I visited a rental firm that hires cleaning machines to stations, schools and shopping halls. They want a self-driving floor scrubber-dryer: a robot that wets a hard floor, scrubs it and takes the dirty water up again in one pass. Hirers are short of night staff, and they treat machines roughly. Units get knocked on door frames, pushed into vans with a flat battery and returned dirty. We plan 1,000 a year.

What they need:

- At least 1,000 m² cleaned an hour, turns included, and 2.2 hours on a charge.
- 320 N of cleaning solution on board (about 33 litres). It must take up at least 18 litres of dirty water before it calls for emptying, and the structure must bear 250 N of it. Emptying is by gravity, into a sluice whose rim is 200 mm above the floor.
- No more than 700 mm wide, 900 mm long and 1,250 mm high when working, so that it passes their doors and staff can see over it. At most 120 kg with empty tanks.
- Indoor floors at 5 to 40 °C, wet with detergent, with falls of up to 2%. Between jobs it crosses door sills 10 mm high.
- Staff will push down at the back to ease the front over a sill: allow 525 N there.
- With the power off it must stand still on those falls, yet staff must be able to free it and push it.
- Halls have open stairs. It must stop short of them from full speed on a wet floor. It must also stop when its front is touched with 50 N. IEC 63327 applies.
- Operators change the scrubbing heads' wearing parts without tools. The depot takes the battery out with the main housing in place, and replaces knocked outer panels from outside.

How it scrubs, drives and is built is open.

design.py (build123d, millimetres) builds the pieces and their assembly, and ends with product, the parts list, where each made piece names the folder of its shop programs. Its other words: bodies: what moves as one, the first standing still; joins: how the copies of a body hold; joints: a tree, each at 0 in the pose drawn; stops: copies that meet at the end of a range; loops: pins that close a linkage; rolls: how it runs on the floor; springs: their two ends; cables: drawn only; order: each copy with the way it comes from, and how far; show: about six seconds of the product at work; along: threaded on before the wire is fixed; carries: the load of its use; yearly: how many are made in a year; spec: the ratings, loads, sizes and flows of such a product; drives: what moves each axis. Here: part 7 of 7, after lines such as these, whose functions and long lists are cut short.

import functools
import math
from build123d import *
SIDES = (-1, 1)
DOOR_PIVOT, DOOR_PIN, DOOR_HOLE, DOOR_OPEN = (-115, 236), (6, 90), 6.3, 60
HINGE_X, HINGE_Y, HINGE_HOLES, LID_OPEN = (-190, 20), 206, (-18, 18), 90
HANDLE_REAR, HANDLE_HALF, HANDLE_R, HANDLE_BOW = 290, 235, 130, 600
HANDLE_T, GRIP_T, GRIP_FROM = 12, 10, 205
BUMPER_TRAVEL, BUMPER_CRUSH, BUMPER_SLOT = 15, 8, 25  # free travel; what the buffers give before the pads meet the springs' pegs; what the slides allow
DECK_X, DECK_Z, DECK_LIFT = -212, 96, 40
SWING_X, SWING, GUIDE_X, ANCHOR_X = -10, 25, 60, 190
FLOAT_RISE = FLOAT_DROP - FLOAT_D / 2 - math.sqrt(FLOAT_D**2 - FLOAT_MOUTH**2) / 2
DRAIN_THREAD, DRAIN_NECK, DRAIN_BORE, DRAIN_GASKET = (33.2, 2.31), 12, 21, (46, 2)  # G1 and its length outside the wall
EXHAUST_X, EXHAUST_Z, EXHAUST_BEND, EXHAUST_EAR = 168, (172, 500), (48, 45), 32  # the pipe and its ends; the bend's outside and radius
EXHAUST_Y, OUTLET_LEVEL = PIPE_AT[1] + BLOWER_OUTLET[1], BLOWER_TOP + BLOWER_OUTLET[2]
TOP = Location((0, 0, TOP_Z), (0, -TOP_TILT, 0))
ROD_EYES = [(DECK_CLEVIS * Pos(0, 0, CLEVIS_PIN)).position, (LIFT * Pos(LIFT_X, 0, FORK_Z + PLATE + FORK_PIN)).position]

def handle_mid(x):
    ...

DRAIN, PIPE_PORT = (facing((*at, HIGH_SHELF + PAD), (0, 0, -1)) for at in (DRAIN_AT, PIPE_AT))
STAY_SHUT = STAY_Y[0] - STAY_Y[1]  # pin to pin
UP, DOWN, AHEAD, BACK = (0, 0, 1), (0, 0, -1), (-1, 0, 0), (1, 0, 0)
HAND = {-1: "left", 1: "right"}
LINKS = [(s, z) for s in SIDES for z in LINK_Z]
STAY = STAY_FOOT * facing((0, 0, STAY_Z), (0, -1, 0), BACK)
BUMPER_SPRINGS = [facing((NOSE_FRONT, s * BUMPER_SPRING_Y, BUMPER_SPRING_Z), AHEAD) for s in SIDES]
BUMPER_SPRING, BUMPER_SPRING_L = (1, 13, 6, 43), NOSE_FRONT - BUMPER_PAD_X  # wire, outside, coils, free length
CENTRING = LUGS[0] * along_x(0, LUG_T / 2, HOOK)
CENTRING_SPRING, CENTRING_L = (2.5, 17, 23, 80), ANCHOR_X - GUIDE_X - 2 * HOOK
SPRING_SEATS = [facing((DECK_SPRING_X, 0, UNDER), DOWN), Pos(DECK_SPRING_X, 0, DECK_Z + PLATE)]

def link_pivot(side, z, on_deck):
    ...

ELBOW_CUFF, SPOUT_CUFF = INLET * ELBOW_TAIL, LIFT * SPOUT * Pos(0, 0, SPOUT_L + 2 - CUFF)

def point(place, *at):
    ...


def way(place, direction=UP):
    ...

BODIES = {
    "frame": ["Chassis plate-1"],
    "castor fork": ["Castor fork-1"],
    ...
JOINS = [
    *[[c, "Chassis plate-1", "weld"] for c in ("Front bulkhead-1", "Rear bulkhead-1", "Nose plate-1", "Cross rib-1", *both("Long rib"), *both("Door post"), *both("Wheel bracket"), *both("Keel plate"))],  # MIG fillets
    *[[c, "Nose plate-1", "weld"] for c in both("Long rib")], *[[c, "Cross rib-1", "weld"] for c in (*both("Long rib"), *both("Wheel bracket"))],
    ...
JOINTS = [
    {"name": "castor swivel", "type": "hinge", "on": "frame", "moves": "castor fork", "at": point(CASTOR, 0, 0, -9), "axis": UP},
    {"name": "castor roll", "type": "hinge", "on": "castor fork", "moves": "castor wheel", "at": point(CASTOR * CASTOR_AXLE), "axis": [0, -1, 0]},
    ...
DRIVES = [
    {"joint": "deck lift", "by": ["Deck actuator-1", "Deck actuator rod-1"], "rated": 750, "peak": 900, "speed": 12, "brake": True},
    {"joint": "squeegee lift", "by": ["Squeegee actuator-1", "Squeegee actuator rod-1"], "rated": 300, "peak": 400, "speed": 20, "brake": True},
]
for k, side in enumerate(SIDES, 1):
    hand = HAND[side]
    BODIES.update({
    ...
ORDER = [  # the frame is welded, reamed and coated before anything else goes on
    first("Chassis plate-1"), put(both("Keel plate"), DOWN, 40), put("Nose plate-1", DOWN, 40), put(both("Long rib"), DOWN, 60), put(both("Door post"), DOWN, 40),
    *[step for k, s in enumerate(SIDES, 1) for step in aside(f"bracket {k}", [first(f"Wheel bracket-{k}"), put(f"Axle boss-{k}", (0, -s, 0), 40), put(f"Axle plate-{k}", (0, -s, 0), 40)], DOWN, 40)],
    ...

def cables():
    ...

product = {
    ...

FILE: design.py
    "bodies": BODIES,
    "joins": JOINS,
    "joints": JOINTS,
    "loops": [
        *[{"between": [f"link {k}", "deck"], "at": point(link_pivot(s, z, 1), 0, 0, 3), "axis": [0, 1, 0]} for k, (s, z) in enumerate(LINKS, 1) if k > 1],
        {"between": ["deck rod", "deck"], "at": list(ROD_EYES[0]), "axis": [0, 1, 0]},
        {"between": ["squeegee rod", "lift fork"], "at": list(ROD_EYES[1]), "axis": [0, 1, 0]},
        {"between": ["stay rod", "lid"], "at": point(STAY, 0, 0, STAY_SHUT), "axis": way(TOP, AHEAD)},
    ],
    "stops": [
        *[{"joint": "squeegee swing", "at": s * SWING, "between": ["Swing arm-1", "Spring post-1"]} for s in SIDES],
        {"joint": "lid", "at": LID_OPEN, "between": ["Stay rod-1", "Stay tube-1"]},
        {"joint": "lid", "at": 0, "between": ["Lid buffer-1", "Body-1"]},
        *[{"joint": "float", "at": at, "between": ["Float ball-1", "Float cage-1"]} for at in (0, FLOAT_RISE)],
        {"joint": "bumper", "at": 0, "between": ["Slide screw-1", "Nose plate-1"]},
        {"joint": "bumper", "at": BUMPER_TRAVEL, "between": ["Bumper-1", "Bumper buffer-1"]},
        *[{"joint": f"{hand} door", "at": DOOR_OPEN, "between": [f"{hand.title()} door-1", "Chassis plate-1"]} for hand in HAND.values()],
    ],
    "springs": [
        *[{"copy": f"Bumper spring-{k}", "from": ["frame", point(at)], "to": ["bumper", point(at, 0, 0, BUMPER_SPRING_L)]} for k, at in enumerate(BUMPER_SPRINGS, 1)],
        {"copy": "Deck spring-1", "from": ["frame", point(SPRING_SEATS[0])], "to": ["deck", point(SPRING_SEATS[1])]},  # 65 N on the lowered deck, 47 with worn brushes; its weight adds 115
        {"copy": "Centring spring-1", "from": ["lift fork", point(CENTRING)], "to": ["squeegee", point(CENTRING, 0, 0, CENTRING_L)]},
    ],
    # The controller starts at 0.5 m/s2 and scrubs slopes of 2 degrees at most, so the castor stays down; the anti-tip rollers catch anything harder
    "drives": DRIVES,
    "rolls": {"along": AHEAD, "wheels": [["left wheel", "Tyre-1"], ["right wheel", "Tyre-2"], ["castor roll", "Castor wheel-1"]]},
    # Rails. Battery 25.6 V, 60 A fuse, 10 mm2: through the contactor to the motor driver (30 A) and, 6 mm2, the wheel driver (16 A, 60 A peak).
    # 10 A fuse, main switch, 1.5 mm2: power board, 24 V 5.5 A. Its fuses, in holders: computer 3 A (1.6 A), stop circuit 4 A (2.5 A), pump and valve 2 A (0.7 A), sensors and lamps 0.5 A.
    # Power board's converter: 5 V 0.5 A and 3.3 V; the sonars' 5 V leaves through a 0.5 A fuse. Every minus returns to the battery's minus post.
    # Charge socket: 29.2 V 30 A, 4 mm2, charge relay, 40 A fuse. Only the charger's pilot pin pulls the relay in, so the socket is dead without it.
    # Wheel driver: each hub motor with its Hall sensors and encoder, one 9 mm cable through the axle (3 x 1.5 mm2 and signals).
    # Motor driver: both brush motors and the blower (6 mm, 3 x 1.5 mm2), both actuators with their Hall feedback (5 mm, 2 x 0.75 mm2 and signals).
    # Power board's switched outputs (3.5 mm, 2 x 0.5 mm2): contactor coil, both brakes, pump, water valve; the four lamps (2.5 mm).
    # The contactor's coil runs through NC contacts of the charge relay, the charging socket and the brakes' release lever. The plug itself opens the socket's, so the robot can't drive
    # plugged in, be the charger live or dead, nor with its brakes released.
    # The contactor's cable has a third core, by which the board precharges the drivers through 100 ohm; its mirror contact must show it open before each start.
    # Power board's inputs (2.5 mm): two edge sensors, two cliff sensors, two bumper sensors, two level switches, two pairs of sonars, the mirror contact.
    # Stop button (4 mm, 4 cores): one contact feeds the contactor's coil and both brakes, the other is the return of both drivers' enable. Either stops all drives,
    # and a short between the two blows the stop circuit's fuse.
    # Computer: lidar by powered Ethernet, four cameras and the screen by USB, both drivers and the power board by CAN.
    # The body's nine cables are tied to its wall and end in two plugs; every other cable stays inside the opening of its foot, so the body lifts off once the plugs are drawn.
    # Hoses and cables are tied to the frame every 150 mm; the ties aren't drawn
    "cables": cables(),
    "order": ORDER,
    "show": [
        {"move": {"deck lift": DECK_LIFT, "squeegee lift": SQUEEGEE_STROKE}, "seconds": 1.2},
        {"move": {"roll": 700, "left brush": 1080, "right brush": -1080, "squeegee swing": 14}, "seconds": 2, "steady": True},
        {"move": {"roll": 1100, "left brush": 1800, "right brush": -1800, "squeegee swing": 0}, "seconds": 1.2, "steady": True},
        {"move": {"deck lift": 0, "squeegee lift": 0}, "seconds": 1},
        {"move": {"lid": 80, "left door": 55}, "seconds": 1.2},
    ],
    "carries": [{"on": ["Clean tank-1"], "newtons": 320}, {"on": ["Recovery tank-1"], "newtons": 250}],
    "spec": {"size": [815, 610, 1098], "grams": 118000, "volts": 25.6, "watts": 750, "run_hours": 2.2,
             "loads": [{"on": "Handle-1", "newtons": 525, "way": DOWN, "at": [HANDLE_REAR - HANDLE_T / 2, 0, handle_mid(HANDLE_REAR)]}],  # it lifts the castor over a sill
             "flows": [{"of": "water", "bar": 0.12, "in": point(ELBOW_CUFF, 0, 0, 20), "out": point(DRAIN, 0, 0, DRAIN_NECK + 16), "bore": 20},
                       {"of": "air", "bar": 0.12, "in": point(ELBOW_CUFF, 0, 0, 20), "out": [EXHAUST_X, EXHAUST_Y, EXHAUST_Z[0] + 5], "bore": 15}]},
}
